**Background**

We make fittings for swing doors in shops, offices and public buildings. Installers ask us for a double-action hydraulic floor spring, supplied in its cement box. It is the bottom pivot of a door that swings both ways, and it closes the door from either side. We already make the bottom strap and the cover plate.

**Goals**

- Carry doors up to 950 mm wide and 105 kg.
- Swing at least 115° each way and stand open at 90° each way.
- Closing moment of 18 to 26 N·m between 0 and 4°, the EN 1154 band for size 3. Opening moment of 47 N·m at most up to 60°.
- Close unaided from 70° in 3 to 7 s at 20 °C. At least the last 10° has its own speed setting, and both speeds are set from above.
- Last 500,000 cycles, and survive people pushing the door shut.
- Once the box is cemented in, let the fitter move the pivot 5 mm across, 6 mm along and 2 mm in height, then lock it.

**Constraints**

- 50,000 a year.
- Box no larger than 310 × 120 mm and 50 mm deep. Complete unit no heavier than 5.5 kg.
- Strap: fits a 20 mm round spindle with two flats, 11 mm apart at the top and widening by 6° a side over 16 mm. The spindle's top stands 24 mm above the box's rim.
- Cover plate: four 3 mm screws in a 92 mm square, the rear pair 43 mm from the box's tail end.
- Works from −15 to 40 °C, in floors that get wet.
- We run a general metalworking shop with machining, presswork, welding, heat treatment, painting and assembly. Outside suppliers offer castings, forgings, mouldings, extrusions, sintered parts, springs and standard hardware.

---

**What the door asks of the spindle**

A 105 kg door puts 1,030 N down the spindle. The spring must give at least 18 N·m where the door is nearly shut, on both swings, yet opening may not take more than 47 N·m. The door must also rest at 90°. So the lever between spring and spindle has to change with angle, and be the same left and right.

A rack and pinion fails first: one swing compresses the spring, but the other releases it. A crank and rod is symmetric, but the shut door stands on its dead centre, where the lever is zero and I need the most moment. I choose a heart-shaped cam on the spindle and a slide with two rollers. Each swing lifts the same slide through its own roller, and at centre both rollers rest on the cam.

The rollers are 16 mm in diameter and stand 14 mm either side of the centreline. With the door shut, the contact force passes 11.8 mm from the spindle's axis and leans 8° from the slide's travel. A preload of 1,764 N gives 1,764 / cos 8° × 0.0118 = 21 N·m before friction, inside the band. A hollow in the cam holds the door at 90°.

**One line of parts from cam to end cap**

The spring sits round the connecting rod, between a shoulder in the body and the piston. The piston is therefore also the spring's moving seat, and both lie in one straight hole, bored from the tail. Opening the door pulls the piston toward the spindle.

The spring has 6 mm chromium-silicon wire, 30 mm outside diameter and 13 active coils. Its rate is 81,500 × 6⁴ / (8 × 24³ × 13) = 73.5 N/mm. It is 139 mm long free, 115 mm with the door shut and 100 mm at full swing, so it works from 1.76 to 2.87 kN and stays 10 mm clear of solid. Shear stress at full swing is 8 × 2,866 × 24 / (π × 6³) = 811 MPa. With 5 mm wire in the same outside diameter it would be 1,460 MPa, too much for this wire. At the coil's inside, curvature raises the 811 to 1,140 MPa; fatigue life must be worked out from that.

The slide is two 3 mm plates with slots that run on the spindle's 22 mm hub. The slots allow 15 mm of stroke, which is 130° of swing. As a roller climbs out of the hold-open hollow, the contact leans about 40°. The spring then gives 2.43 kN, the roller carries 3.2 kN and the hub takes about 2 kN sideways. The slots' flanks are therefore case hardened and ground.

At the cam's 6 mm crest the contact pressure is 0.418 × √(3,200/9.6 × 210,000 × (1/6 + 1/8)) = 1,890 MPa. That calls for case-hardened 16MnCr5 on the cam and 100Cr6 rollers. The front rollers run on needle cages. A smaller rear roller follows just behind the cam, so a door that runs ahead of the spring pushes the piston and is braked by the oil.

**Two speeds from one piston**

When the door opens, a 5 mm check ball lets oil through the piston. On closing it shuts, and the oil must leave through two ports, each with its own needle valve. The piston has covered the first port when it is 2.75 mm from rest, at about 14° of door angle. From there the second valve alone sets the speed.

If the spring's whole force stood on the 755 mm² piston, the pressure would be 23 to 38 bar. Someone pushing the door shut adds to that, so a relief ball in the piston opens at 70 bar: 22 N of spring on a 2 mm seat. The rod then carries 5.28 − 1.76 = 3.5 kN of push.

**Fitting 50 mm of depth**

A thrust bearing would suit the door's weight, but a 20 mm one is 10 mm high and still needs a radial bearing beside it. With a 16004, 8 mm high, that makes the box 55 mm deep. The 16004 alone would need only 45 mm, but it takes no more than about 1,000 N of thrust, a quarter of its static rating of about 4 kN, and the door gives 1,030 N. I use a 6203 deep-groove bearing for both duties. A quarter of its 4.75 kN is 1,190 N, and at 12 mm high it makes the box 45 + 4 = 49 mm deep. A 6004 of the same height is rated at 5 kN, but its inner ring needs a 23 mm shoulder, and the hub, which must pass through the plates' slots, is 22 mm. A 6804 in the lid steadies the spindle above.

The lid's thread is M82 × 1.5 because the assembled slide must go down through it. The ears beside the head, which carry set screws, are 100 mm wide; with 6 mm of sideways adjustment and two 1 mm walls they set the box's width at 108 mm.

**The body**

An aluminium body would be lighter, but it grows more than the steel piston. From 20 to 40 °C the 0.030 mm play would become 0.037 mm, and the leak, which goes with the cube, would nearly double. Iron keeps the play almost constant.

A plain iron block of 100 × 264 × 45 mm, hollowed for chamber and bore, weighs about 6.0 kg before lid, spindle and box. So the casting follows its two cavities: a polygonal head, a flat-topped barrel, low flanges and pocketed lugs. At 50,000 a year it is sand cast round one core, then machined, and its cylinder is honed. The thinnest outside wall round the cylinder's pressure end is 3.7 mm at the cap's O-ring, where the hoop stress is 7 × 16.8 / 3.7 = 32 MPa.

The oil ways from the side and the tail are straight drillings, each shut by a pressed 4 mm ball.

**Moving the pivot after the cement has set**

The body stands on six set screws on the box's floor. Four side bolts clamp it between the walls and a tail bolt jacks it lengthwise. Their threads are all M5 or M6.

The box is folded from 1 mm galvanised strip, with four slotted tabs for the cover's screws. The lid is cast and turned. The spindle is forged in one piece with its cam. Plates and rod leaves are blanked. Piston, end cap and valves are turned from free-cutting bar. Bearings, seals, balls, dowels and screws are bought.

**Order of assembly**

1. Press the plug balls into the body.
2. Build plates, pins, cages and rollers round the cam, rivet the pins, and press on both bearings by their inner rings.
3. Lower this group into the head.
4. Fit the piston's valves. Press the piston onto the spring in a fixture and pin it to the rod.
5. Slide that group in from the tail, press it 2.5 mm past rest, and drive two 3 mm dowels through plates and rod. A rib in the body is the anvil.
6. Fit the lid with its seal, end cap and valves. Oil is filled from the tail, with the valves in and backed out four turns and the cap off.
7. Add the adjusting screws and lower the closer into its box.

**Check against the brief**

- Door weight: met by the sum, and still to be tested; 1,030 N is under the 1,190 N allowed on the lower bearing. About half of the spring's 2.87 kN also bears on it sideways, well inside its 4.75 kN. The door's sideways pull must still be added for both bearings.
- Swing: met, 130° each way. There is no hydraulic backcheck, so the building needs a door stop that acts first.
- Hold-open at 90°: met by the cam's geometry: the roller settles at 90.4°, 0.5 mm below the crest.
- Closing moment: 21 N·m before friction and an estimated 19 after it; to be tested. That leaves 1 N·m for the spring's tolerance; if it takes more, the preload must rise.
- Opening moment: an estimated 21 N·m before friction; to be tested.
- Closing from 70° in 3 to 7 s: I estimate about 5 s; to be tested.
- Own setting for the last 10°: met, from about 14°. Both valves are set from above.
- 500,000 cycles: to be tested. With friction I expect 2,000 MPa on the crest, which leaves no reserve for a door held open at every use; the crest needs a larger radius or a wider cam.
- Pushing shut: the relief valve limits the pressure, but the upper bearing comes close to its static rating; to be tested. If it dents, the lid needs a stronger one.
- Adjustment: travel met; 6 mm across, 7.5 mm along and 2.5 mm down from flush. Locking isn't shown: the side bolts' friction must be checked against the door's pull.
- Box: met, 277 × 108 × 49 mm. Mass: met, about 5.0 kg against 5.5 kg allowed; some 0.14 kg of it is oil.
- Strap and cover: met for the tab slots. The flats follow the given sizes too, but a 3 mm root radius fills their lowest 2.7 mm, which the strap must clear. The slots have no thread, so the cover's screws need nuts below them, not yet in the model. The lid's collar, 41 mm across, stands 4 mm above the rim, so the cover's opening must clear it; to be tested.
- −15 to 40 °C: to be tested. I expect about 3.5 times the closing time at −15 °C and 0.6 times at 40 °C, because the valves do not compensate. If the buyer can't accept that, they need thermal compensation.
- Wet floors: to be tested. The box is galvanised, the body and lid are painted, and the adjusting screws are zinc-plated.

Other points stay open. A door let go within about 2° of 81° can stall; I have yet to ask the buyer about it. One let go from beyond 100 to 110° at a fast setting can run through hold-open, so the hollow must be deeper. The oil has no strainer, and needs one for the latch needle's 0.02 mm gap. The rod's prongs keep only 1.6 mm of metal ahead of their dowels: with an estimated 2.6 kN on one dowel, that is 2,600 / (2 × 1.6 × 10) = 81 MPa in shear. Fatigue at the holes is not in that sum; unless it is shown to be safe, the prongs need more metal.

design.py (build123d, millimetres) builds the pieces and their assembly, and ends with product, the parts list, where each made piece names the folder of its shop programs. Its other words: bodies: what moves as one, the first standing still; joins: how the copies of a body hold; joints: a tree, each at 0 in the pose drawn; holds_by: the pair that keeps a setting, or hand, or load; stops: copies that meet at the end of a range; followers: pushed along until they touch; springs: their two ends; order: each copy with the way it comes from, and how far; show: about six seconds of the product at work; stands: false if it is held, hung or bolted down; mounted: what a wall, door or bench holds; set: formed after fitting; comes_out: pulls right out; part_of: the larger machine; carries: the load of its use; yearly: how many are made in a year; spec: the ratings, loads, sizes and flows of such a product.

FILE: design.py
"""Double-action hydraulic floor spring in its cement box. The head lies toward +y; heights count from the box's underside."""
from math import copysign, radians, tan

from build123d import *


# Cement box
BOX_L, BOX_W, BOX_H, SHEET, BEND_R = 277, 108, 49, 1, 1
TAB_YS, TAB_W, TAB_REACH, TAB_RELIEF = (-3.5, -95.5), 14, 15.5, 2.5
TAB_SLOT_X, TAB_SLOT_L, TAB_SLOT_W = 46, 7.5, 3.5
FLAP_REACH, FLAP_Z0, FLAP_Z1, LAP_GAP = 15, 3.5, BOX_H - 1.5, 0.3
LIP_X, LIP_W, LIP_LEG, LIP_RELIEF = 44.5, 5, 4, 2
BEND_OUT = BEND_R + SHEET
HEM_R = SHEET / 2 + LAP_GAP
FLAP_Y = BOX_L / 2 - SHEET - LAP_GAP  # the corner flaps lie inside the end walls
HEM_Z = BOX_H - HEM_R - SHEET

# Body: outlines are right halves, but the flange's is whole: (x, y, corner radius) at the parting, or at the top for the pockets
SPINDLE_Y, AXIS_Z, TOP_Z, TAIL_Y, DRAFT = 82, 28, 49, -130, 1.5
BARREL_R, BARREL_H, FLANGE_T, LUG_Z, EDGE_R, BLEND_R, STOCK = 24.5, 41, 10, 48, 1, 2, 1.5
FLANGE_ZS = (AXIS_Z - FLANGE_T / 2, AXIS_Z + FLANGE_T / 2)
BASE_Z, BARREL_TOP = AXIS_Z - BARREL_H / 2, AXIS_Z + BARREL_H / 2
HEAD_Z = 3.5  # the head reaches below the barrel, round the lower bearing; the body can be let down 2.5 in the box
HEAD = [(27.5, 134, 4), (47, 93, 14), (47, 63, 14), (25, 29, 3)]
EARS = [(50, 130, 5), (50, 100, 4), (42, 90, 0)]
FLANGE = [(35.5, 50, 0), (35.5, -60, 0), (32.5, -66, 0), (32.5, -88, 4), (28, -94, 0), (28, -120, 0), (-32.5, -120, 0), (-32.5, -66, 0), (-35.5, -60, 0), (-35.5, 50, 0)]
FRONT_LUG = [(10, 4, 0), (39.5, 15, 4), (39.5, 33, 5), (31, 44, 0), (10, 44, 0)]
FRONT_POCKET = [(14.5, 12, 2.5), (23, 14, 2.5), (23, 22, 2), (33.5, 22, 3), (33.5, 32, 3), (29, 38, 0), (14.5, 38, 0)]
REAR_LUG = [(10, -40.5, 0), (39.5, -53.5, 4), (39.5, -69.5, 5), (10, -81, 0)]
REAR_POCKET = [(14.5, -47, 2), (33.5, -55, 3), (33.5, -64, 3), (23, -65.5, 2), (23, -72, 2.5), (14.5, -75, 2.5)]
POCKET_Z, NECK_Y, NECK_R, NECK_DEPTH = 37, 26, 3.5, 1.5
BLOCK_X0, BLOCK_X1, BLOCK_Y = 13, 30, -90.5
TAIL_LUG_X, TAIL_LUG_Y = -33.5, -113.5
CHAMBER_D, FLOOR_Z = 85, 8.5  # cam chamber
BOSS_D, BOSS_Z, ANVIL_W = 52, 19.8, 30  # the slide rides on the bearing's boss, and on a rib that backs it when the rod is pinned
BORE_D, BORE_END_Y, SPRING_ROOM_D, SEAT_Y = 31, -66, 30.8, 31  # honed cylinder and spring room
WINDOW_W, WINDOW_H, WINDOW_R = 33, 15, 3  # the rod's fork passes the spring seat with room for the core to shift
CHANNEL_X, CHANNEL_H, CHANNEL_Y0, CHANNEL_Y1 = 22, 6, -86, -60  # return channel

# Adjusting screws, each with a nylon locking patch. The tail bolt jacks the body lengthwise; the four side bolts clamp it
BOLT_D, BOLT_HEAD, BOLT_Z, SIDE_BOLT_YS = 5, 3.5, 43, (26, -58.5)
TAIL_BOLT_X, BOLT_L, FRONT_BOLT_L, COARSE = -27, 20, 25, {5: 0.8, 6: 1}
HEAD_LEVELLER, MID_LEVELLER, STEADY = (44, 119.5, 6, 35), (30, -8.5, 6, 40), (45, 105, 5, 40)  # pairs of slotted set screws: x, y, thread, length

# Lid and end cap: each has a flange, a land, a neck for its O-ring, and a fine thread
LID_D, LID_FLANGE, LID_Z, LID_TURN = 87, 2, 36.8, 52.5
LID_THREAD = 82  # leaves the head's flanks 4.5 of wall where the cast skin wanders inward
COLLAR_D, COLLAR_TOP_D, COLLAR_Z, COLLAR_HOLE = 41, 37, 53, 22.5
WRENCH_D, WRENCH_DEPTH, LID_PCD, CAP_PCD = 5, 5, 62, 20
CAP_D, CAP_FLANGE, CAP_THREAD, CAP_REACH = 37, 3.5, 33, 10.5
FINE_PITCH, CORD, LAND_L, NECK_L, SEAL_BORE_L = 1.5, 2, 1, 2.7, 4
NECK_UNDER, LAND_OVER, BORE_OVER = 2.6, 0.4, 0.6  # diameters against the thread's; the rings sit stretched on their necks
LEAD_IN, LEAD_ANGLE = 0.6, 30  # the mouths of seal bores are wider than the fitted rings
LEAD_L = LEAD_IN / tan(radians(LEAD_ANGLE))
LID_THREAD_END, CAP_TAP_DEPTH, CAP_CORE_DEPTH = 37, 12.5, 15

# Bearings and shaft seal: bore, outside, width
LOWER_BEARING, UPPER_BEARING, SEAL = (17, 40, 12), (20, 32, 7), (20, 28, 6)  # the lower one bears the door with under a quarter of its static rating
LOWER_BEARING_Z, SEAL_Z, RING_RELIEF_D, LOWER_RACE, UPPER_RACE = 7.5, 45, 34, 24.5, 23.8
LOWER_SEAT, UPPER_SEAT = (bearing[1] + 0.01 for bearing in (LOWER_BEARING, UPPER_BEARING))  # H7 seats, in which a 6203 and a 6804 slide
LOWER_JOURNAL = LOWER_BEARING[0] + 0.01  # k6; the upper bearing passes over the seal's track, so the stem is js5

SPINDLE_D, SPINDLE_TOP, FLATS, FLAT_TAPER, FLAT_Z, FLAT_ROOT = 20, 73, 11, 6, 57, 3
CENTRE_HOLE, CENTRE_DEPTH = 4, 8
HUB_D, HUB_ROOT, END_PLAY = 22, 0.4, 0.3
UPPER_BEARING_Z = LID_Z - END_PLAY
# Heart cam from its heel: (radius, angle) of heel, throat, latching nose, two flanks, crest, hold-open hollow and last flank.
# A front roller drives the door; the rear roller follows 0.2 behind the cam, so that the oil brakes the door right up to centre
CAM_ARCS = [(11.5, 42), (-8.5, 37), (4, 34), (10, 37), (17, 19), (6, 36), (-8.5, 30), (16, 33)]
CAM_TIP, CAM_TIP_R, CAM_T, SWING, STROKE = 28.4, 2.5, 9.6, 130, 15

# Slide, measured from the spindle with the door shut; it passes through the lid's thread
PLATE_T, PLATE_GAP, SLOT_W = 3, 10.2, 22.05
PLATE = [(22, 22, 9), (22, -34.4, 9), (0, -42.4, 40)]
ROLLERS, ROD_PINS = [(14, 14.3), (-14, 14.3), (0, -34)], [(9.5, -34), (-9.5, -34)]  # the three rear pins stand 1.5 d from the plates' edge
ROLLER_D, ROLLER_T, PIN_D, NEEDLE_RACE, CAGE_L = 16, 10, 8, 11, 9.8  # the front rollers run on needle cages K 8 x 11 x 10
REAR_ROLLER_D, REAR_ROLLER_BORE, REAR_PIN_D = 10, 6.04, 6  # loaded only while it brakes the door, it runs on the plain pin
FRONT_RIVET, REAR_RIVET, RIVET_PLAY = (6, 8), (4, 5.5), 0.05  # the roller pins' ends: hole, head
DOWEL_D, DOWEL_L, DOWEL_SEAT, DOWEL_HOLE = 3, 16, 2.98, 3.03  # the rod's pins are tight in the rod and slide into the plates
# The rod is two leaves back to back; its prongs stand behind the cam's sweep, and their tips are bevelled to find the plates' gap
ROD_T, ROD_W, FORK_W, FORK_GAP, FORK_Y0, FORK_Y1, PRONG_BEVEL = 5, 12, 28.5, 11, -30.9, -48.5, 0.5

# Piston, with depths from its face, and spring
PISTON_Y, PISTON_L, PISTON_D = -112, 28, 30.97
WRIST_GRIP, KEEPER_GRIP = 0.01, 0.03  # the bore shuts the piston pin in, and its light grip keeps the ground skirt round
WRIST_AT, WRIST_D, WRIST_L, ROD_EYE, SOCKET_D, SOCKET_AT = 19.5, 8, 28, 8.1, 16.5, 11.5
BALL_D, BALL_ROOM_D, BALL_ROOM_L, BALL_SEAT_D = 5, 6, 9, 3
KEEPER_AT, KEEPER_D, KEEPER_L = 3, 3, 20
SPRING_D, SPRING_WIRE, SPRING_COILS, SPRING_FREE = 30, 6, 13, 139  # 1760 N when shut, 19 N m on the door after friction; chromium-silicon wire, peened and preset
SPRING_L = SEAT_Y - PISTON_Y - PISTON_L
# Relief valve in the piston: at 70 bar it lets oil by when the door is pushed shut
RELIEF_X, RELIEF_SEAT_D, RELIEF_BALL_D, RELIEF_ROOM_D, RELIEF_ROOM_AT, VENT_AT = -11.5, 2, 3, 3.3, 6, 15
RELIEF_SPRING_D, RELIEF_WIRE, RELIEF_COILS, RELIEF_FREE, RELIEF_SPRING_L = 3, 0.6, 15, 17.5, 14
RELIEF_THREAD, RELIEF_TAP_DEPTH, RELIEF_SCREW_L, RELIEF_LIFT = 4, 8, 5, 0.5

# Speed valves (sweep, latch), with lengths from the top; 0.8 of a turn open, they close the door from 78 degrees in about 5 s
# The body is filled with door-closer fluid (46 cSt at 40 C, viscosity index 350) but for a small air space; the oil is not drawn
VALVE_X, VALVE_YS, VALVE_Z, VALVE_TURN = 21, (-107.5, -123), 46, 45
VALVE_BORE, VALVE_MOUTH, VALVE_D, SLOT_WIDTH, SLOT_DEPTH = 10, 11.5, 9.9, 1.2, 1.3
VALVE_HEAD_L, VALVE_GROOVE_AT, VALVE_GROOVE_W, VALVE_GROOVE_D = 6, 2.7, 2.1, 7.6
VALVE_THREAD, VALVE_PITCH, VALVE_THREAD_END, VALVE_OPEN = 5, 0.5, 12.5, 0.4
VALVE_GROOVES = [(VALVE_GROOVE_D, VALVE_GROOVE_AT, VALVE_GROOVE_W), (4.2, VALVE_HEAD_L, 1)]  # O-ring groove, thread relief
STEM_D, NEEDLE_TIP_D, NEEDLE_ANGLE = 3, 2.2, 3
VALVE_BORE_Z, VALVE_TAP_Z, VALVE_SEAT_Z = 39, 32, 26
# Oil ways, each shut by a ball that is pressed down onto a step
PORT_D, PORT_Z, PORT_YS, GALLERY_D, GALLERY_Z = 2.5, 21, (VALVE_YS[0], -114.5), 3.4, 29.5
PLUG_D, PLUG_SEAT, PLUG_DEPTH, PLUG_AT = 4, 3.97, 3.5, 2.3
PLUGS = [((BLOCK_X1, y, PORT_Z), (-1, 0, 0)) for y in PORT_YS] + [((VALVE_X, TAIL_Y, z), (0, 1, 0)) for z in (PORT_Z, GALLERY_Z)]
OIL_WAYS = [(PORT_D, 20), (PORT_D, 20), (PORT_D, PORT_YS[1] - TAIL_Y + 1.5), (GALLERY_D, CHANNEL_Y0 - TAIL_Y + 3)]  # behind each plug

LABEL_W, LABEL_L, LABEL_T, LABEL_Y = 20, 29, 0.2, -113.5

UP = (Align.CENTER, Align.CENTER, Align.MIN)
DOWN = (Align.CENTER, Align.CENTER, Align.MAX)
PARTING = Plane.XY.offset(AXIS_Z)
BARREL_AXIS = Plane((0, 0, AXIS_Z), x_dir=(1, 0, 0), z_dir=(0, 1, 0))
POINT = tan(radians(31))  # rise of a 118 degree drill point
BALL_SEAT_AT = BALL_ROOM_L + (BALL_ROOM_D - BALL_SEAT_D) / 2 * POINT
BALL_AT = BALL_SEAT_AT - (BALL_D**2 - BALL_SEAT_D**2) ** 0.5 / 2
RELIEF_BALL_AT = RELIEF_ROOM_AT - (RELIEF_ROOM_D - RELIEF_SEAT_D) / 2 * POINT + (RELIEF_BALL_D**2 - RELIEF_SEAT_D**2) ** 0.5 / 2
RELIEF_SPRING_AT = RELIEF_BALL_AT + (RELIEF_BALL_D**2 - (RELIEF_SPRING_D - 2 * RELIEF_WIRE) ** 2) ** 0.5 / 2


def both_sides(half):
    return half + [(-x, y, r) for x, y, r in reversed(half) if x]


def rounded(corners):
    """A polygon with a radius at each corner."""
    with BuildSketch() as outline:
        Polygon(*[(x, y) for x, y, _ in corners], align=None)
        for x, y, r in corners:
            if r:
                fillet(outline.vertices().sort_by_distance((x, y, 0))[0], r)
    return outline.sketch


def turned(profile):
    """A solid of revolution about z from (diameter, z) points."""
    with BuildPart() as piece:
        with BuildSketch(Plane.XZ):
            Polygon(*[(d / 2, z) for d, z in profile], align=None)
        revolve(axis=Axis.Z)
    return piece.part


def tapered(corners, z0, z1, angle=DRAFT, edge=EDGE_R):
    """An outline drawn from z0 to z1 with draft, and rounded at z1."""
    with BuildPart() as block:
        with BuildSketch(Plane.XY.offset(z0)):
            add(rounded(corners))
        extrude(amount=z1 - z0, dir=(0, 0, 1))
        draft(block.faces().filter_by(Axis.Z, reverse=True), Plane((0, 0, z0), z_dir=(0, 0, z1 - z0)), angle)
        fillet(block.faces().sort_by(Axis.Z)[-1 if z1 > z0 else 0].edges(), edge)
    return block.part


def drafted(corners, z0, z1):
    """A cast block, drafted both ways from the parting."""
    return tapered(corners, AXIS_Z, z0) + tapered(corners, AXIS_Z, z1)


def drilled(at, along, d, depth):
    """A drilled hole with its point; depth is that of the full diameter."""
    return Plane(at, z_dir=along) * turned([(0, 0), (d, 0), (d, depth), (0, depth + d / 2 * POINT)])


def stepped(*steps):
    """A stepped bore down from z = 0: (diameter, depth) of each step."""
    starts = [0] + [depth for _, depth in steps]
    return turned([(0, 0), *[(d, -z) for (d, depth), start in zip(steps, starts) for z in (start, depth)], (0, -starts[-1])])


def facing(at, way, turn=0):
    return Plane(at, z_dir=way).location * Rot(0, 0, turn)


def bend_section(a, b, leg_a, leg_b):
    """The section of a bend in the box's sheet, with its outer corner at (a, b) and two signed legs."""
    ta, tb = copysign(SHEET, leg_a), copysign(SHEET, leg_b)
    return rounded([(a, b, BEND_OUT), (a + leg_a, b, 0), (a + leg_a, b + tb, 0), (a + ta, b + tb, BEND_R), (a + ta, b + leg_b, 0), (a, b + leg_b, 0)])


def make_box():
    side, end = BOX_W / 2, BOX_L / 2
    with BuildPart() as box:
        with BuildSketch(Plane.XZ):  # floor and side wall
            add(bend_section(side, 0, -side, BOX_H))
        extrude(amount=FLAP_Y - BEND_OUT - SHEET, dir=(0, 1, 0))
        with BuildSketch(Plane.YZ):  # end wall
            add(bend_section(end, 0, -FLAP_REACH, BOX_H))
        extrude(amount=side - BEND_OUT, dir=(1, 0, 0))
        with BuildSketch(Plane.XY.offset(FLAP_Z0)):  # corner flap
            add(bend_section(side, FLAP_Y, -FLAP_REACH, -2 * BEND_OUT))
        extrude(amount=FLAP_Z1 - FLAP_Z0, dir=(0, 0, 1))
        with Locations((LIP_X, end, HEM_Z - SHEET)):  # lip, hemmed over the flap to lock the corner
            Box(LIP_W + 2 * LIP_RELIEF, 2 * SHEET, BOX_H, align=UP, mode=Mode.SUBTRACT)
        with BuildSketch(Plane.YZ.offset(LIP_X)):
            with Locations((FLAP_Y - SHEET / 2, HEM_Z)):
                Circle(HEM_R + SHEET)
                Circle(HEM_R, mode=Mode.SUBTRACT)
                Rectangle(LIP_W, LIP_W, align=(Align.CENTER, Align.MAX), mode=Mode.SUBTRACT)
                with GridLocations(2 * HEM_R + SHEET, 0, 2, 1):
                    Rectangle(SHEET, LIP_LEG, align=(Align.CENTER, Align.MAX))
        extrude(amount=LIP_W / 2, both=True)
        mirror(about=Plane.XZ)
        for y in TAB_YS:  # tabs for the cover's screws
            with Locations((side, y, BOX_H - BEND_OUT - SHEET)):
                Box(2 * BEND_OUT, TAB_W + 2 * TAB_RELIEF, BOX_H, align=UP, mode=Mode.SUBTRACT)
            with BuildSketch(Plane.XZ.offset(-y)):
                add(bend_section(side, BOX_H, -TAB_REACH, -2 * BEND_OUT))
            extrude(amount=TAB_W / 2, both=True)
            with BuildSketch(Plane.XY.offset(BOX_H)):
                with Locations((TAB_SLOT_X, y)):
                    SlotOverall(TAB_SLOT_L, TAB_SLOT_W)
            extrude(amount=-SHEET, mode=Mode.SUBTRACT)
        mirror(about=Plane.YZ)
    return box.part


def blended(base, boss, z0, z1):
    """Two cast shapes, with a fillet where they meet between the heights z0 and z1."""
    with BuildPart() as both:
        add(base)
        add(boss)
        fillet(both.edges(Select.NEW).filter_by_position(Axis.Z, z0 - 0.01, z1 + 0.01), BLEND_R)
    return both.part


def barrel(sink=0.0):
    """Round, and flat above and below."""
    with BuildPart() as tube:
        with BuildSketch(BARREL_AXIS.offset(TAIL_Y - 5)):
            Circle(BARREL_R - sink)
            Rectangle(2 * BARREL_R, BARREL_H - 2 * sink, mode=Mode.INTERSECT)
        extrude(amount=SPINDLE_Y - TAIL_Y)
    return tube.part


def body_outside():
    """The casting's outside, before the tail and the head are faced."""
    tail, (low, high) = TAIL_Y - 2.5, FLANGE_ZS
    lugged = barrel()
    for lug in (FRONT_LUG, REAR_LUG):
        for s in (-1, 1):
            lugged = blended(lugged, drafted([(s * x, y, r) for x, y, r in lug], low, LUG_Z), low + EDGE_R, LUG_Z - 0.1)
    with BuildPart() as pockets:
        add([tapered(pocket, TOP_Z, POCKET_Z, 2 * DRAFT) for pocket in (FRONT_POCKET, REAR_POCKET)])
        add(barrel(), mode=Mode.SUBTRACT)
        mirror(about=Plane.YZ)
    with BuildPart() as outside:
        add(lugged)
        add(pockets.part, mode=Mode.SUBTRACT)
        add(blended(barrel(0.1), drafted(FLANGE, low, high), low, high))
        with Locations((0, NECK_Y, BARREL_TOP + NECK_R - NECK_DEPTH)):  # neck between head and barrel
            Cylinder(NECK_R, 2 * BARREL_R, rotation=(0, 90, 0), mode=Mode.SUBTRACT)
        add(blended(drafted(both_sides(HEAD), HEAD_Z, TOP_Z + STOCK), drafted(both_sides(EARS), low, high), low, high))
        add(drafted([(BLOCK_X0, BLOCK_Y, 2), (BLOCK_X1, BLOCK_Y, 2), (BLOCK_X1, tail - 5, 0), (BLOCK_X0, tail - 5, 0)], BASE_Z, TOP_Z))
        add(drafted([(0, TAIL_LUG_Y, 0), (TAIL_LUG_X, TAIL_LUG_Y, 3), (TAIL_LUG_X, tail - 5, 0), (0, tail - 5, 0)], low, BARREL_TOP))
        for s in (-1, 1):  # draft on the tail
            split(bisect_by=Plane((0, tail, AXIS_Z), z_dir=(0, 1, s * tan(radians(DRAFT)))))
    return outside.part


def body_cored():
    """What the core leaves hollow, with machining stock in the lid's opening, on the boss, in the bearing seat and in the bore."""
    lean = 2 * tan(radians(DRAFT))
    neck, seat = LID_THREAD - FINE_PITCH - 2 * STOCK, LOWER_BEARING[1] - 2 * STOCK
    floor_d, roof_d = CHAMBER_D - lean * (AXIS_Z - FLOOR_Z), CHAMBER_D - lean * (LID_THREAD_END - AXIS_Z)
    with BuildPart() as core:
        with BuildSketch(Plane.XZ.offset(-SPINDLE_Y)):
            add(rounded([(0, LOWER_BEARING_Z + STOCK, 0), (seat / 2 - 0.2, LOWER_BEARING_Z + STOCK, 2), (seat / 2, BOSS_Z + STOCK, 0), (BOSS_D / 2, BOSS_Z + STOCK, 1.5),
                         (BOSS_D / 2 + 1, FLOOR_Z, 3), (floor_d / 2, FLOOR_Z, 3), (CHAMBER_D / 2, AXIS_Z, 0), (roof_d / 2, LID_THREAD_END - 1, BLEND_R),
                         (neck / 2, LID_THREAD_END, 0), (neck / 2 - 0.4, TOP_Z + 1, 0), (0, TOP_Z + 1, 0)]))
        revolve(axis=Axis((0, SPINDLE_Y, 0), (0, 0, 1)))
        with BuildSketch(BARREL_AXIS.offset(SEAT_Y - 2 * STOCK)):
            RectangleRounded(WINDOW_W, WINDOW_H, WINDOW_R)
        extrude(amount=SPINDLE_Y - CHAMBER_D / 3 - SEAT_Y)
        rib = [(ANVIL_W / 2, SPINDLE_Y - seat / 2 - 1, 0), (ANVIL_W / 2, SPINDLE_Y - CHAMBER_D / 2 - 1, 0)]
        add(tapered(both_sides(rib), FLOOR_Z - 1, BOSS_Z + STOCK), mode=Mode.SUBTRACT)
        with BuildSketch(BARREL_AXIS.offset(SEAT_Y - STOCK)):
            Circle(BORE_D / 2 - STOCK)
        extrude(amount=TAIL_Y - SEAT_Y - 5)
        with BuildSketch(BARREL_AXIS.offset(CHANNEL_Y0)):
            with Locations((CHANNEL_X / 2, 0)):
                SlotOverall(CHANNEL_X, CHANNEL_H)
        extrude(amount=CHANNEL_Y1 - CHANNEL_Y0)
    return core.part

def make_body():
    with BuildPart() as body:
        add(body_outside())
        split(bisect_by=Plane.XY.offset(TOP_Z), keep=Keep.BOTTOM)
        split(bisect_by=BARREL_AXIS.offset(TAIL_Y), keep=Keep.TOP)
        add(body_cored(), mode=Mode.SUBTRACT)
        with Locations((0, SPINDLE_Y, TOP_Z)):  # lid's recess, O-ring bore and thread, and the slide's room
            add(stepped((LID_D, LID_FLANGE), (LID_THREAD + BORE_OVER, LID_FLANGE + SEAL_BORE_L), (LID_THREAD, TOP_Z - LID_THREAD_END + 2),
                        (LID_THREAD - FINE_PITCH, TOP_Z - BOSS_Z)), mode=Mode.SUBTRACT)
        with Locations((0, SPINDLE_Y, AXIS_Z)):  # bearing seat, relieved under the inner ring
            add(stepped((LOWER_SEAT, AXIS_Z - LOWER_BEARING_Z), (RING_RELIEF_D, AXIS_Z - LOWER_BEARING_Z + 0.5)), mode=Mode.SUBTRACT)
        with Locations(facing((0, TAIL_Y, AXIS_Z), (0, -1, 0))):  # cap's O-ring bore and thread, cylinder, spring room
            add(stepped((CAP_THREAD + BORE_OVER, SEAL_BORE_L), (CAP_THREAD, CAP_TAP_DEPTH), (CAP_THREAD - FINE_PITCH, CAP_CORE_DEPTH),
                        (BORE_D, BORE_END_Y - TAIL_Y), (SPRING_ROOM_D, SEAT_Y - TAIL_Y)), mode=Mode.SUBTRACT)
        for mouth, d in ((Pos(0, SPINDLE_Y, TOP_Z - LID_FLANGE), LID_THREAD + BORE_OVER), (Pos(0, SPINDLE_Y, BOSS_Z), LOWER_SEAT),
                         (facing((0, TAIL_Y, AXIS_Z), (0, -1, 0)), CAP_THREAD + BORE_OVER)):
            with Locations(mouth):  # lead-ins for the O-rings and the bearing
                Cone(d / 2, d / 2 + LEAD_IN, LEAD_L, align=DOWN, mode=Mode.SUBTRACT)
        with Locations(*[(VALVE_X, y, TOP_Z) for y in VALVE_YS]):  # valve bores
            add(stepped((VALVE_BORE, TOP_Z - VALVE_BORE_Z), (VALVE_THREAD, TOP_Z - VALVE_TAP_Z), (VALVE_THREAD - VALVE_PITCH, TOP_Z - VALVE_SEAT_Z)), mode=Mode.SUBTRACT)
            Cone(0, VALVE_MOUTH / 2, VALVE_MOUTH / 2, align=DOWN, mode=Mode.SUBTRACT)
        add([drilled((VALVE_X, y, TOP_Z), (0, 0, -1), PORT_D, TOP_Z - PORT_Z + 1.5) for y in VALVE_YS], mode=Mode.SUBTRACT)
        add([drilled(*plug, *way) for plug, way in zip(PLUGS, OIL_WAYS)], mode=Mode.SUBTRACT)
        add([drilled(*plug, PLUG_SEAT, PLUG_DEPTH) for plug in PLUGS], mode=Mode.SUBTRACT)
        add([drilled(*hole) for hole in tapped_holes()], mode=Mode.SUBTRACT)
    return body.part


def tapped_holes():
    """The body's threads for the adjusting screws: mouth, direction, size, depth."""
    holes = [((s * x, y, FLANGE_ZS[1]), (0, 0, -1), d, FLANGE_T + 2) for x, y, d, _ in (HEAD_LEVELLER, MID_LEVELLER, STEADY) for s in (-1, 1)]
    holes += [((s * FRONT_LUG[1][0], y, BOLT_Z), (-s, 0, 0), BOLT_D, 8) for y in SIDE_BOLT_YS for s in (-1, 1)]
    return holes + [((TAIL_BOLT_X, TAIL_Y, BOLT_Z), (0, 1, 0), BOLT_D, TAIL_LUG_Y - TAIL_Y + 2.5)]


def gland(d, reach):
    """(diameter, depth under the flange) along the land, the O-ring's neck and the thread of lid and end cap."""
    land, neck, start = d + LAND_OVER, d - NECK_UNDER, LAND_L + NECK_L
    return [(land, 0), (land, LAND_L), (neck, LAND_L), (neck, start), (d, start), (d, reach - 1), (d - 2, reach)]


def lid_outside():
    under = TOP_Z - LID_FLANGE
    return [(d, under - depth) for d, depth in gland(LID_THREAD, under - LID_Z)[::-1]] + [
        (LID_D - 0.1, under), (LID_D - 0.1, TOP_Z - 0.4), (LID_D - 0.9, TOP_Z), (COLLAR_D, TOP_Z), (COLLAR_TOP_D + 1, COLLAR_Z - 0.8), (COLLAR_TOP_D - 1, COLLAR_Z)]


def lid_inside():
    seat_z, lip_z = LID_Z + UPPER_BEARING[2], SEAL_Z + SEAL[2]
    return [(UPPER_SEAT + 1, LID_Z), (UPPER_SEAT, LID_Z + 0.5), (UPPER_SEAT, seat_z), (SEAL[1] + 2 * LEAD_IN, seat_z), (SEAL[1], seat_z + LEAD_L),
            (SEAL[1], lip_z), (COLLAR_HOLE, lip_z), (COLLAR_HOLE, COLLAR_Z)]


def make_lid():
    with BuildPart() as lid:
        add(turned(lid_outside() + lid_inside()[::-1]))
        for place in PolarLocations(LID_PCD / 2, 4).locations:  # for a pin wrench
            add(drilled(place.position + (0, 0, TOP_Z), (0, 0, -1), WRENCH_D, WRENCH_DEPTH), mode=Mode.SUBTRACT)
    return lid.part


def cam_outline():
    with BuildSketch() as cam:
        with BuildLine():
            point, way = Vector(0, CAM_ARCS[0][0]), Vector(1, 0)
            for r, angle in CAM_ARCS:
                arc = JernArc(point, way, abs(r), -angle if r > 0 else angle)
                point, way = arc @ 1, arc % 1
            TangentArc(point, (0, -CAM_TIP), tangent=way)
            mirror(about=Plane.YZ)
        make_face()
        fillet(cam.vertices().sort_by(Axis.Y)[0], CAM_TIP_R)
    return cam.sketch


def spindle_profile(stock=0.0):
    """(diameter, z) from foot to top; stock is left for grinding."""
    foot, seat = LOWER_BEARING_Z + 0.3, LOWER_BEARING_Z + LOWER_BEARING[2]
    low, hub, high = (d + 2 * stock for d in (LOWER_JOURNAL, HUB_D, SPINDLE_D))
    return [(low - 1, foot), (low, foot + 0.5), (low, seat), (hub, seat), (hub, UPPER_BEARING_Z), (high, UPPER_BEARING_Z), (high, SPINDLE_TOP - 1), (high - 1.2, SPINDLE_TOP)]


def make_spindle():
    profile = spindle_profile()
    foot_x = FLATS / 2 + (SPINDLE_TOP - FLAT_Z) * tan(radians(FLAT_TAPER))
    with BuildPart() as spindle:
        add(turned([(0, profile[0][1]), *profile, (0, SPINDLE_TOP)]))
        with BuildSketch(PARTING):
            add(cam_outline())
        extrude(amount=CAM_T / 2, both=True)
        fillet(spindle.edges(Select.NEW), HUB_ROOT)
        with BuildSketch(Plane.XZ):
            add(rounded([(FLATS / 2, SPINDLE_TOP, 0), (foot_x, FLAT_Z, FLAT_ROOT), (SPINDLE_D, FLAT_Z, 0), (SPINDLE_D, SPINDLE_TOP, 0)]))
            mirror(about=Plane.YZ)
        extrude(amount=SPINDLE_D, both=True, mode=Mode.SUBTRACT)
        add(drilled((0, 0, SPINDLE_TOP), (0, 0, -1), CENTRE_HOLE, CENTRE_DEPTH), mode=Mode.SUBTRACT)
    return spindle.part


# The slot's rear end meets the spindle's hub at full swing; a door stop in the building must act first
SLOT_YS = (0.5, (SLOT_W - HUB_D) / 2 - STROKE)


def make_slide_plate():
    with BuildPart() as plate:
        with BuildSketch():
            add(rounded(both_sides(PLATE)))
            with Locations((0, sum(SLOT_YS) / 2)):
                SlotCenterToCenter(SLOT_YS[0] - SLOT_YS[1], SLOT_W, rotation=90, mode=Mode.SUBTRACT)
            with Locations(*ROD_PINS):
                Circle(DOWEL_HOLE / 2, mode=Mode.SUBTRACT)
        extrude(amount=PLATE_T)
        for (x, y), (hole, head) in zip(ROLLERS, (FRONT_RIVET, FRONT_RIVET, REAR_RIVET)):
            with Locations((x, y, PLATE_T)):
                CounterSinkHole(hole / 2, head / 2, counter_sink_angle=90)
    return plate.part


def make_roller(d=ROLLER_D, bore=NEEDLE_RACE):
    with BuildPart() as roller:
        Cylinder(d / 2, ROLLER_T)
        Hole(bore / 2)
    return roller.part


def make_rear_roller():
    return make_roller(REAR_ROLLER_D, REAR_ROLLER_BORE)


def make_roller_pin(d=PIN_D, rivet=FRONT_RIVET):
    end, head = rivet[0] - RIVET_PLAY, rivet[1]
    with BuildPart() as pin:
        Cylinder(d / 2, PLATE_GAP)
        Cylinder(end / 2, PLATE_GAP + 2 * PLATE_T)
        with Locations((0, 0, PLATE_GAP / 2 + PLATE_T)):  # riveted flush in the plates
            Cone(end / 2, head / 2, (head - end) / 2, align=DOWN)
        mirror(about=Plane.XY)
    return pin.part


def make_rear_roller_pin():
    return make_roller_pin(REAR_PIN_D, REAR_RIVET)


WRIST_Y = PISTON_Y + WRIST_AT - SPINDLE_Y
ROD = [(FORK_GAP / 2, ROLLERS[2][1] - FORK_GAP / 2, 5), (FORK_GAP / 2, FORK_Y0, 3.5), (FORK_W / 2, FORK_Y0, 3.5),
       (FORK_W / 2, FORK_Y1, 2.5), (ROD_W / 2, FORK_Y1, 2.5), (ROD_W / 2, WRIST_Y - 7, 5.5)]


def make_rod():
    with BuildPart() as rod:
        with BuildSketch():
            add(rounded(both_sides(ROD)))
            with Locations(*ROD_PINS):
                Circle(DOWEL_SEAT / 2, mode=Mode.SUBTRACT)
            with Locations((0, WRIST_Y)):
                Circle(ROD_EYE / 2, mode=Mode.SUBTRACT)
        extrude(amount=ROD_T)
        split(bisect_by=Plane((0, FORK_Y0, ROD_T - PRONG_BEVEL), z_dir=(0, tan(radians(LEAD_ANGLE)), 1)), keep=Keep.BOTTOM)
    return rod.part


def make_piston():
    with BuildPart() as piston:
        Cylinder(PISTON_D / 2, PISTON_L, align=UP)
        chamfer(piston.edges().filter_by(GeomType.CIRCLE), 0.5)
        with Locations((0, 0, SOCKET_AT)):
            Cylinder(SOCKET_D / 2, PISTON_L, align=UP, mode=Mode.SUBTRACT)
        add(drilled((0, 0, 0), (0, 0, 1), BALL_ROOM_D, BALL_ROOM_L), mode=Mode.SUBTRACT)  # check valve
        Hole(BALL_SEAT_D / 2)
        for at, d in ((WRIST_AT, WRIST_D - WRIST_GRIP), (KEEPER_AT, KEEPER_D - KEEPER_GRIP)):
            with Locations(Location((0, 0, at), (90, 0, 0))):
                Hole(d / 2)
        add([drilled(*hole) for hole in relief_holes()], mode=Mode.SUBTRACT)
        add(drilled((RELIEF_X, 0, PISTON_L), (0, 0, -1), RELIEF_THREAD, RELIEF_TAP_DEPTH), mode=Mode.SUBTRACT)
    return piston.part


def relief_holes():
    """The relief valve's room, its seat, and its vent into the rod's socket: mouth, direction, size, depth."""
    return [((RELIEF_X, 0, PISTON_L), (0, 0, -1), RELIEF_ROOM_D, PISTON_L - RELIEF_ROOM_AT), ((RELIEF_X, 0, 0), (0, 0, 1), RELIEF_SEAT_D, RELIEF_ROOM_AT + 1),
            ((-PISTON_D / 2, 0, VENT_AT), (1, 0, 0), RELIEF_SEAT_D, (PISTON_D - SOCKET_D) / 2 + 1)]


def make_spring():
    return ring(SPRING_D - 2 * SPRING_WIRE, SPRING_D, SPRING_L)


def make_relief_spring():
    return ring(RELIEF_SPRING_D - 2 * RELIEF_WIRE, RELIEF_SPRING_D, RELIEF_SPRING_L)


def cap_profile():
    return [(CAP_D - 2, -CAP_FLANGE), (CAP_D, 1 - CAP_FLANGE), (CAP_D, 0), *gland(CAP_THREAD, CAP_REACH)]


def make_end_cap():
    with BuildPart() as cap:
        add(turned([(0, -CAP_FLANGE), *cap_profile(), (0, CAP_REACH)]))
        for x in (-CAP_PCD / 2, CAP_PCD / 2):
            add(drilled((x, 0, -CAP_FLANGE), (0, 0, 1), WRENCH_D, WRENCH_DEPTH), mode=Mode.SUBTRACT)
    return cap.part


def valve_profile():
    """(diameter, z) from the needle's tip up; the cone stands VALVE_OPEN above its seat."""
    def cone(d):
        return d, VALVE_SEAT_Z + VALVE_OPEN - VALVE_Z + (d - PORT_D) / 2 / tan(radians(NEEDLE_ANGLE))
    return [cone(NEEDLE_TIP_D), cone(STEM_D), (STEM_D, -VALVE_THREAD_END), (VALVE_THREAD - 0.8, -VALVE_THREAD_END), (VALVE_THREAD, 0.4 - VALVE_THREAD_END),
            (VALVE_THREAD, -VALVE_HEAD_L), (VALVE_D, -VALVE_HEAD_L), (VALVE_D, -0.3), (VALVE_D - 0.6, 0)]


def make_speed_valve():
    profile = valve_profile()
    with BuildPart() as valve:
        add(turned([(0, profile[0][1]), *profile, (0, 0)]))
        for d, start, width in VALVE_GROOVES:
            with Locations((0, 0, -start - width)):
                add(ring(d, VALVE_BORE, width), mode=Mode.SUBTRACT)
        Box(VALVE_BORE, SLOT_WIDTH, SLOT_DEPTH, align=DOWN, mode=Mode.SUBTRACT)
    return valve.part


def make_label():
    with BuildPart() as label:
        with BuildSketch():
            RectangleRounded(LABEL_W, LABEL_L, 1)
        extrude(amount=LABEL_T)
    return label.part


# Standard parts
def ring(bore, outside, width):
    return turned([(bore, 0), (outside, 0), (outside, width), (bore, width)])


def shank(d, length):
    return turned([(0, 0), (d, 0), (d, 0.6 - length), (d - 1.2, -length), (0, -length)])


def hex_bolt(length):  # ISO 4017 M5
    with BuildPart() as bolt:
        with BuildSketch():
            RegularPolygon(4, 6, major_radius=False)
        extrude(amount=BOLT_HEAD)
        add(turned([(0, 0), (8, 0), (9.4, 0.5), (9.4, BOLT_HEAD - 0.5), (8, BOLT_HEAD), (0, BOLT_HEAD)]), mode=Mode.INTERSECT)
        add(shank(BOLT_D, length))
    return bolt.part


def set_screw(d, length):  # ISO 4026
    with BuildPart() as screw:
        add(shank(d, length))
        with BuildSketch():
            RegularPolygon(d / 4, 6, major_radius=False)
        extrude(amount=-d / 2, mode=Mode.SUBTRACT)
    return screw.part


def levellers(x, y, d, length):  # DIN 551; a pair, standing on the box's floor
    with BuildPart() as screw:
        add(shank(d, length))
        chamfer(screw.edges().sort_by(Axis.Z)[-1], 0.5)
        Box(d / 6, d + 1, d / 3, align=DOWN, mode=Mode.SUBTRACT)
    return [Pos(s * x, y, SHEET + length) * screw.part for s in (-1, 1)]


def dowel(d, length):  # ISO 8734
    return turned([(0, 0), (0.8 * d, 0), (d, 0.1 * d), (d, length - 0.1 * d), (0.8 * d, length), (0, length)])


def o_ring(bore, cord):
    return Torus((bore + cord) / 2, cord / 2)


if __name__ == "__main__":
    plate, roller, pin, valve = make_slide_plate(), make_roller(), make_roller_pin(), make_speed_valve()
    bolt, rod, faces = hex_bolt(BOLT_L), make_rod(), (Rot(0, 180, 0), Rot())  # plates and leaves lie below and above the axis
    head, piston = Pos(0, SPINDLE_Y, 0), BARREL_AXIS.offset(PISTON_Y).location
    middle, tail = Pos(0, SPINDLE_Y, AXIS_Z), BARREL_AXIS.offset(TAIL_Y).location
    side_seat, end_seat = BOX_W / 2 - SHEET - BOLT_HEAD, BOX_L / 2 - SHEET - BOLT_HEAD
    assembly = Compound(children=[
        Pos() * make_box(),  # Cement box-1
        Pos() * make_body(),  # Body-1
        head * Rot(0, 0, LID_TURN) * make_lid(),  # Lid-1
        head * make_spindle(),  # Cam spindle-1
        *[middle * face * Pos(0, 0, PLATE_GAP / 2) * plate for face in faces],  # Slide plate
        *[middle * Pos(x, y) * roller for x, y in ROLLERS[:2]],  # Roller
        *[middle * Pos(x, y, -CAGE_L / 2) * ring(PIN_D, NEEDLE_RACE, CAGE_L) for x, y in ROLLERS[:2]],  # Needle cage
        middle * Pos(*ROLLERS[2]) * make_rear_roller(),  # Rear roller-1
        *[middle * Pos(x, y) * pin for x, y in ROLLERS[:2]],  # Roller pin
        middle * Pos(*ROLLERS[2]) * make_rear_roller_pin(),  # Rear roller pin-1
        *[middle * face * rod for face in faces],  # Rod
        *[middle * Pos(x, y, -DOWEL_L / 2) * dowel(DOWEL_D, DOWEL_L) for x, y in ROD_PINS],  # Rod pin
        piston * make_piston(),  # Piston-1
        Pos(0, PISTON_Y + WRIST_AT, AXIS_Z - WRIST_L / 2) * dowel(WRIST_D, WRIST_L),  # Piston pin-1
        piston * Pos(0, 0, BALL_AT) * Sphere(BALL_D / 2),  # Check ball-1
        Pos(0, PISTON_Y + KEEPER_AT, AXIS_Z - KEEPER_L / 2) * dowel(KEEPER_D, KEEPER_L),  # Ball keeper-1
        piston * Pos(RELIEF_X, 0, RELIEF_BALL_AT) * Sphere(RELIEF_BALL_D / 2),  # Relief ball-1
        piston * Pos(RELIEF_X, 0, RELIEF_SPRING_AT) * make_relief_spring(),  # Relief spring-1
        piston * Pos(RELIEF_X, 0, RELIEF_SPRING_AT + RELIEF_SPRING_L + RELIEF_SCREW_L) * set_screw(RELIEF_THREAD, RELIEF_SCREW_L),  # Relief screw-1
        piston * Pos(0, 0, PISTON_L) * make_spring(),  # Closing spring-1
        tail * make_end_cap(),  # End cap-1
        tail * Pos(0, 0, LAND_L + NECK_L / 2) * o_ring(CAP_THREAD - NECK_UNDER, CORD),  # Cap O-ring-1
        head * Pos(0, 0, TOP_Z - LID_FLANGE - LAND_L - NECK_L / 2) * o_ring(LID_THREAD - NECK_UNDER, CORD),  # Lid O-ring-1
        head * Pos(0, 0, SEAL_Z) * ring(*SEAL),  # Shaft seal-1
        head * Pos(0, 0, LOWER_BEARING_Z) * ring(LOWER_BEARING[0], LOWER_RACE, LOWER_BEARING[2]),  # Lower inner ring-1
        head * Pos(0, 0, LOWER_BEARING_Z) * ring(LOWER_RACE + 0.6, *LOWER_BEARING[1:]),  # Lower outer ring-1
        head * Pos(0, 0, UPPER_BEARING_Z) * ring(UPPER_BEARING[0], UPPER_RACE, UPPER_BEARING[2]),  # Upper inner ring-1
        head * Pos(0, 0, UPPER_BEARING_Z) * ring(UPPER_RACE + 0.6, *UPPER_BEARING[1:]),  # Upper outer ring-1
        *[Pos(VALVE_X, y, VALVE_Z) * Rot(0, 0, VALVE_TURN) * valve for y in VALVE_YS],  # Speed valve
        *[Pos(VALVE_X, y, VALVE_Z - VALVE_GROOVE_AT - VALVE_GROOVE_W / 2) * o_ring(7.5, 1.5) for y in VALVE_YS],  # Valve O-ring
        *[Pos(Vector(at) + Vector(along) * PLUG_AT) * Sphere(PLUG_D / 2) for at, along in PLUGS],  # Plug ball
        *[facing((s * side_seat, SIDE_BOLT_YS[0], BOLT_Z), (s, 0, 0), 30) * hex_bolt(FRONT_BOLT_L) for s in (-1, 1)],  # Front side bolt
        *[facing((s * side_seat, SIDE_BOLT_YS[1], BOLT_Z), (s, 0, 0), 30) * bolt for s in (-1, 1)],  # Side bolt

        facing((TAIL_BOLT_X, -end_seat, BOLT_Z), (0, -1, 0), 30) * bolt,  # Tail bolt-1
        *levellers(*HEAD_LEVELLER),  # Head levelling screw
        *levellers(*MID_LEVELLER),  # Mid levelling screw
        *levellers(*STEADY),  # Steadying screw
        Pos(0, LABEL_Y, BARREL_TOP) * make_label(),  # Label-1
    ])


def copies(name, count):
    return [f"{name}-{n + 1}" for n in range(count)]


def each(names, way, travel):
    return {"put": names, "from": way, "travel": travel}


def thread(male, d, pitch, start, end):
    return {"male": male, "d": d, "pitch": pitch, "from": start, "to": end}


def slotted(x, y, d, length):
    return {"bought": f"slotted set screw DIN 551 M{d} x {length} with locking patch", "material": "steel", "finish": ZINC, "grams": round(d * d * length / 200),
            "threads": [thread(True, d, COARSE[d], [0, 0, 0], [0, 0, -length])]}


VALVE_SHUT, VALVE_OUT = (360 * lift / VALVE_PITCH for lift in (-VALVE_OPEN, VALVE_BORE_Z - VALVE_Z + VALVE_THREAD_END))
RELIEF_Y = PISTON_Y + RELIEF_SPRING_AT
ROLLER_PINS = [*copies("Roller pin", 2), "Rear roller pin-1"]
PAINT, ZINC, STEEL = "#55535a paint", "zinc steel", "steel"
Z, MINUS_Z, Y, MINUS_Y = [0, 0, 1], [0, 0, -1], [0, 1, 0], [0, -1, 0]
product = {
    "name": "Hydraulic floor spring",
    "yearly": 50000,
    "pieces": {
        "Cement box": {"folder": "cement_box", "material": "galvanised steel DX51D", "finish": ZINC},
        "Body": {"folder": "body", "material": "cast iron", "finish": PAINT, "threads": [
            thread(False, LID_THREAD, FINE_PITCH, [0, SPINDLE_Y, TOP_Z - LID_FLANGE - SEAL_BORE_L], [0, SPINDLE_Y, LID_THREAD_END - 1]),
            thread(False, CAP_THREAD, FINE_PITCH, [0, TAIL_Y + SEAL_BORE_L, AXIS_Z], [0, TAIL_Y + CAP_TAP_DEPTH, AXIS_Z]),
            *[thread(False, VALVE_THREAD, VALVE_PITCH, [VALVE_X, y, VALVE_BORE_Z], [VALVE_X, y, VALVE_TAP_Z]) for y in VALVE_YS]]},
        "Lid": {"folder": "lid", "material": "cast iron", "finish": PAINT,
                "threads": [thread(True, LID_THREAD, FINE_PITCH, [0, 0, LID_Z], [0, 0, TOP_Z - LID_FLANGE - LAND_L - NECK_L])]},
        "Cam spindle": {"folder": "cam_spindle", "material": "case-hardening steel 16MnCr5", "finish": PAINT},
        "Slide plate": {"folder": "slide_plate", "material": "case-hardening steel 16MnCr5", "finish": STEEL},
        "Roller": {"folder": "roller", "material": "bearing steel 100Cr6", "finish": STEEL},
        "Rear roller": {"folder": "rear_roller", "material": "bearing steel 100Cr6", "finish": STEEL},
        "Roller pin": {"folder": "roller_pin", "material": "case-hardening steel 16MnCr5", "finish": STEEL, "set": True},
        "Rear roller pin": {"folder": "rear_roller_pin", "material": "case-hardening steel 16MnCr5", "finish": STEEL, "set": True},
        "Rod": {"folder": "rod", "material": "structural steel S355", "finish": STEEL},
        "Piston": {"folder": "piston", "material": "free-cutting steel 11SMnPb30", "finish": STEEL},
        "Closing spring": {"folder": "closing_spring", "material": "spring steel", "finish": STEEL},
        "Relief spring": {"folder": "relief_spring", "material": "spring steel", "finish": STEEL},
        "End cap": {"folder": "end_cap", "material": "free-cutting steel 11SMnPb30", "finish": PAINT,
                    "threads": [thread(True, CAP_THREAD, FINE_PITCH, [0, 0, LAND_L + NECK_L], [0, 0, CAP_REACH])]},
        "Speed valve": {"folder": "speed_valve", "material": "free-cutting steel 11SMnPb30", "finish": PAINT,
                        "threads": [thread(True, VALVE_THREAD, VALVE_PITCH, [0, 0, -VALVE_THREAD_END], [0, 0, -VALVE_HEAD_L])]},
        "Label": {"folder": "label", "material": "PVC", "finish": "black plastic"},
        "Needle cage": {"bought": "needle roller and cage assembly K 8 x 11 x 10", "material": "bearing steel 100Cr6", "finish": STEEL, "grams": 2},
        "Rod pin": {"bought": "hardened dowel pin ISO 8734 3 x 16", "material": "bearing steel 100Cr6", "finish": STEEL, "grams": 0.9},
        "Piston pin": {"bought": "hardened dowel pin ISO 8734 8 x 28", "material": "bearing steel 100Cr6", "finish": STEEL, "grams": 11},
        "Check ball": {"bought": "BALL 5"},
        "Ball keeper": {"bought": "hardened dowel pin ISO 8734 3 x 20", "material": "bearing steel 100Cr6", "finish": STEEL, "grams": 1.1},
        "Relief ball": {"bought": "BALL 3"},
        "Relief screw": {"bought": "ISO4026 M4x5"},  # with a locking patch
        "Plug ball": {"bought": "BALL 4"},
        "Cap O-ring": {"bought": "ORING 30x2", "material": "rubber NBR"},
        "Lid O-ring": {"bought": "ORING 78x2", "material": "rubber NBR"},
        "Valve O-ring": {"bought": "ORING 7.5x1.5", "material": "rubber NBR"},
        "Shaft seal": {"bought": "radial shaft seal DIN 3760 20 x 28 x 6 NBR", "material": "rubber NBR", "finish": "black rubber", "grams": 4},
        "Lower inner ring": {"bought": "ball bearing 6203, 17 x 40 x 12", "material": "bearing steel 100Cr6", "finish": STEEL, "grams": 22},
        "Lower outer ring": {"bought": "ball bearing 6203, 17 x 40 x 12", "material": "bearing steel 100Cr6", "finish": STEEL, "grams": 43},
        "Upper inner ring": {"bought": "BEARING 6804"},
        "Upper outer ring": {"bought": "BEARING 6804"},
        "Front side bolt": {"bought": "ISO4017 M5x25", "finish": ZINC},
        "Side bolt": {"bought": "ISO4017 M5x20", "finish": ZINC},
        "Tail bolt": {"bought": "ISO4017 M5x20", "finish": ZINC},
        "Head levelling screw": slotted(*HEAD_LEVELLER),
        "Mid levelling screw": slotted(*MID_LEVELLER),
        "Steadying screw": slotted(*STEADY),
    },
    "bodies": {
        "frame": ["Cement box-1", "Body-1"],
        "spindle": ["Cam spindle-1", "Lower inner ring-1", "Upper inner ring-1"],
        "slide": [*copies("Slide plate", 2), *ROLLER_PINS, *copies("Rod", 2), *copies("Rod pin", 2), "Piston-1", "Piston pin-1", "Ball keeper-1",
                  "Relief screw-1", "Relief spring-1"],
        **{f"roller {n}": [f"Roller-{n}", f"Needle cage-{n}"] for n in (1, 2)},
        "roller 3": ["Rear roller-1"],
        "ball": ["Check ball-1"],
        "relief ball": ["Relief ball-1"],
        "sweep valve": ["Speed valve-1", "Valve O-ring-1"],
        "latch valve": ["Speed valve-2", "Valve O-ring-2"],
    },
    "joins": [
        ["Lower inner ring-1", "Cam spindle-1", "press"], ["Upper inner ring-1", "Cam spindle-1", "press"], ["Shaft seal-1", "Lid-1", "press"],
        *[[pin, plate, "stake"] for pin in ROLLER_PINS for plate in copies("Slide plate", 2)],
        ["Piston pin-1", "Piston-1", "press"], ["Ball keeper-1", "Piston-1", "press"],
        *[[pin, leaf, "press"] for pin in copies("Rod pin", 2) for leaf in copies("Rod", 2)],
        *[[plug, "Body-1", "press"] for plug in copies("Plug ball", 4)],
        ["Label-1", "Body-1", "glue"],
    ],
    "joints": [
        {"name": "door", "type": "hinge", "on": "frame", "moves": "spindle", "at": [0, SPINDLE_Y, AXIS_Z], "axis": Z, "range": [-SWING, SWING]},
        {"name": "lift", "type": "slide", "on": "frame", "moves": "slide", "at": [0, PISTON_Y, AXIS_Z], "axis": Y, "range": [0, STROKE]},
        *[{"name": f"roller {n + 1}", "type": "hinge", "on": "slide", "moves": f"roller {n + 1}", "at": [x, SPINDLE_Y + y, AXIS_Z], "axis": Z} for n, (x, y) in enumerate(ROLLERS)],
        {"name": "check", "type": "slide", "on": "slide", "moves": "ball", "at": [0, PISTON_Y + BALL_AT, AXIS_Z], "axis": MINUS_Y,
         "range": [0, BALL_AT - KEEPER_AT - (BALL_D + KEEPER_D) / 2], "holds_by": "load"},
        {"name": "relief", "type": "slide", "on": "slide", "moves": "relief ball", "at": [RELIEF_X, PISTON_Y + RELIEF_BALL_AT, AXIS_Z], "axis": Y,
         "range": [0, RELIEF_LIFT], "holds_by": "load"},
        *[{"name": name, "type": "screw", "on": "frame", "moves": f"{name} valve", "at": [VALVE_X, y, VALVE_Z], "axis": Z, "pitch": VALVE_PITCH,
           "range": [VALVE_SHUT, VALVE_OUT], "comes_out": True, "holds_by": [f"Valve O-ring-{n + 1}", "Body-1"]}
          for n, (name, y) in enumerate(zip(("sweep", "latch"), VALVE_YS))],
    ],
    # Each swing lifts the one slide by its own roller
    "followers": [{"joint": "lift", "between": [roller, "Cam spindle-1"], "toward": -1} for roller in ("Roller-2", "Roller-1")],
    # The cam stops on its roller once the plates' slots have met the hub
    "stops": [{"joint": "door", "at": at, "between": [roller, "Cam spindle-1"]} for at, roller in ((SWING, "Roller-1"), (-SWING, "Roller-2"))],
    "springs": [{"copy": "Closing spring-1", "from": ["frame", [0, SEAT_Y, AXIS_Z]], "to": ["slide", [0, SEAT_Y - SPRING_L, AXIS_Z]]},
                {"copy": "Relief spring-1", "from": ["slide", [RELIEF_X, RELIEF_Y + RELIEF_SPRING_L, AXIS_Z]], "to": ["relief ball", [RELIEF_X, RELIEF_Y, AXIS_Z]]}],
    "order": [
        {"put": ["Cement box-1"]},
        {"group": "closer", "steps": [
            {"put": ["Body-1"]},
            each(["Plug ball-1", "Plug ball-2"], [1, 0, 0], 15), each(["Plug ball-3", "Plug ball-4"], MINUS_Y, 15),
            {"group": "cam and slide", "steps": [
                {"put": ["Slide plate-1"]}, each(ROLLER_PINS, Z, 20), each(copies("Needle cage", 2), Z, 20),
                each([*copies("Roller", 2), "Rear roller-1"], Z, 20), each(["Cam spindle-1"], Z, 34), each(["Slide plate-2"], Z, 50),
                # Each bearing is pressed on by its inner ring, with the spindle's other end on the anvil
                each(["Upper outer ring-1", "Upper inner ring-1"], Z, 45), each(["Lower outer ring-1", "Lower inner ring-1"], MINUS_Z, 19)]},
            each(["@cam and slide"], Z, 49),
            {"group": "piston and rod", "steps": [
                {"put": ["Piston-1"]}, each(["Check ball-1"], MINUS_Y, 20), each(["Ball keeper-1"], Z, 35),
                each(["Relief ball-1"], Y, 30), each(["Relief spring-1"], Y, 30), each(["Relief screw-1"], Y, 15),
                # A fixture presses the piston onto the spring while it is pinned; the spring then bears on the fork's shoulders and holds the rod straight
                each(["Closing spring-1"], Y, 20), each(["Rod-1"], Y, 135), each(["Rod-2"], Y, 135), each(["Piston pin-1"], Z, 35)]},
            each(["@piston and rod"], MINUS_Y, 190),  # the spring lands on its seat, and a press takes the piston 2.5 further, to a stop where the holes meet
            each(copies("Rod pin", 2), Z, 35),  # leaves and lower plate lie flat on the body's rib, which is the anvil
            {"group": "lid", "steps": [
                {"put": ["Lid-1"]}, each(["Shaft seal-1"], MINUS_Z, 20), each(["Lid O-ring-1"], MINUS_Z, 15)]},
            each(["@lid"], Z, 40),
            {"group": "cap", "steps": [{"put": ["End cap-1"]}, each(["Cap O-ring-1"], Y, 15)]},
            each(["@cap"], MINUS_Y, 15),
            *[step for n in (1, 2) for step in (
                {"group": f"valve {n}", "steps": [{"put": [f"Speed valve-{n}"]}, each([f"Valve O-ring-{n}"], MINUS_Z, 25)]}, each([f"@valve {n}"], Z, 30))],
            each(["Label-1"], Z, 10),
            each(["Front side bolt-1", "Side bolt-1"], [-1, 0, 0], 30), each(["Front side bolt-2", "Side bolt-2"], [1, 0, 0], 30),
            each(["Tail bolt-1"], MINUS_Y, 25),
            each([*copies("Head levelling screw", 2), *copies("Mid levelling screw", 2), *copies("Steadying screw", 2)], Z, 49)]},
        each(["@closer"], Z, 54),
    ],
    "show": [{"move": {"door": 90}, "seconds": 1.5}, {"move": {"door": SWING}, "seconds": 1}, {"move": {"door": 15}, "seconds": 2}, {"move": {"door": 0}, "seconds": 1.5}],
    "carries": [{"on": ["Cam spindle-1"], "newtons": 1030}],
    "spec": {
        "size": [BOX_L, BOX_W, SPINDLE_TOP], "grams": 5000,
        "work": [{"drive": "door", "by": "arm", "out": "lift", "travel": STROKE}],  # the arm works through a 950 wide door, with 30 N at most
        "loads": [{"joint": "door", "newton_metres": 47}, {"in": "Body-1", "bar": 70}],  # only the cylinder's end sees the relief pressure
        # The oil way is taken with the latch valve backed out four turns, as for filling; in use its needle leaves a gap of 0.02
        "flows": [{"of": "oil", "bar": 36, "in": [0, PISTON_Y - 4, AXIS_Z + 8], "out": [0, 0, AXIS_Z + 7], "open": {"latch": 1440}, "shut": {"latch": VALVE_SHUT, "sweep": VALVE_SHUT}}]},
    "part_of": "swing door",
    "stands": False,
    "mounted": ["Cement box-1"],
}
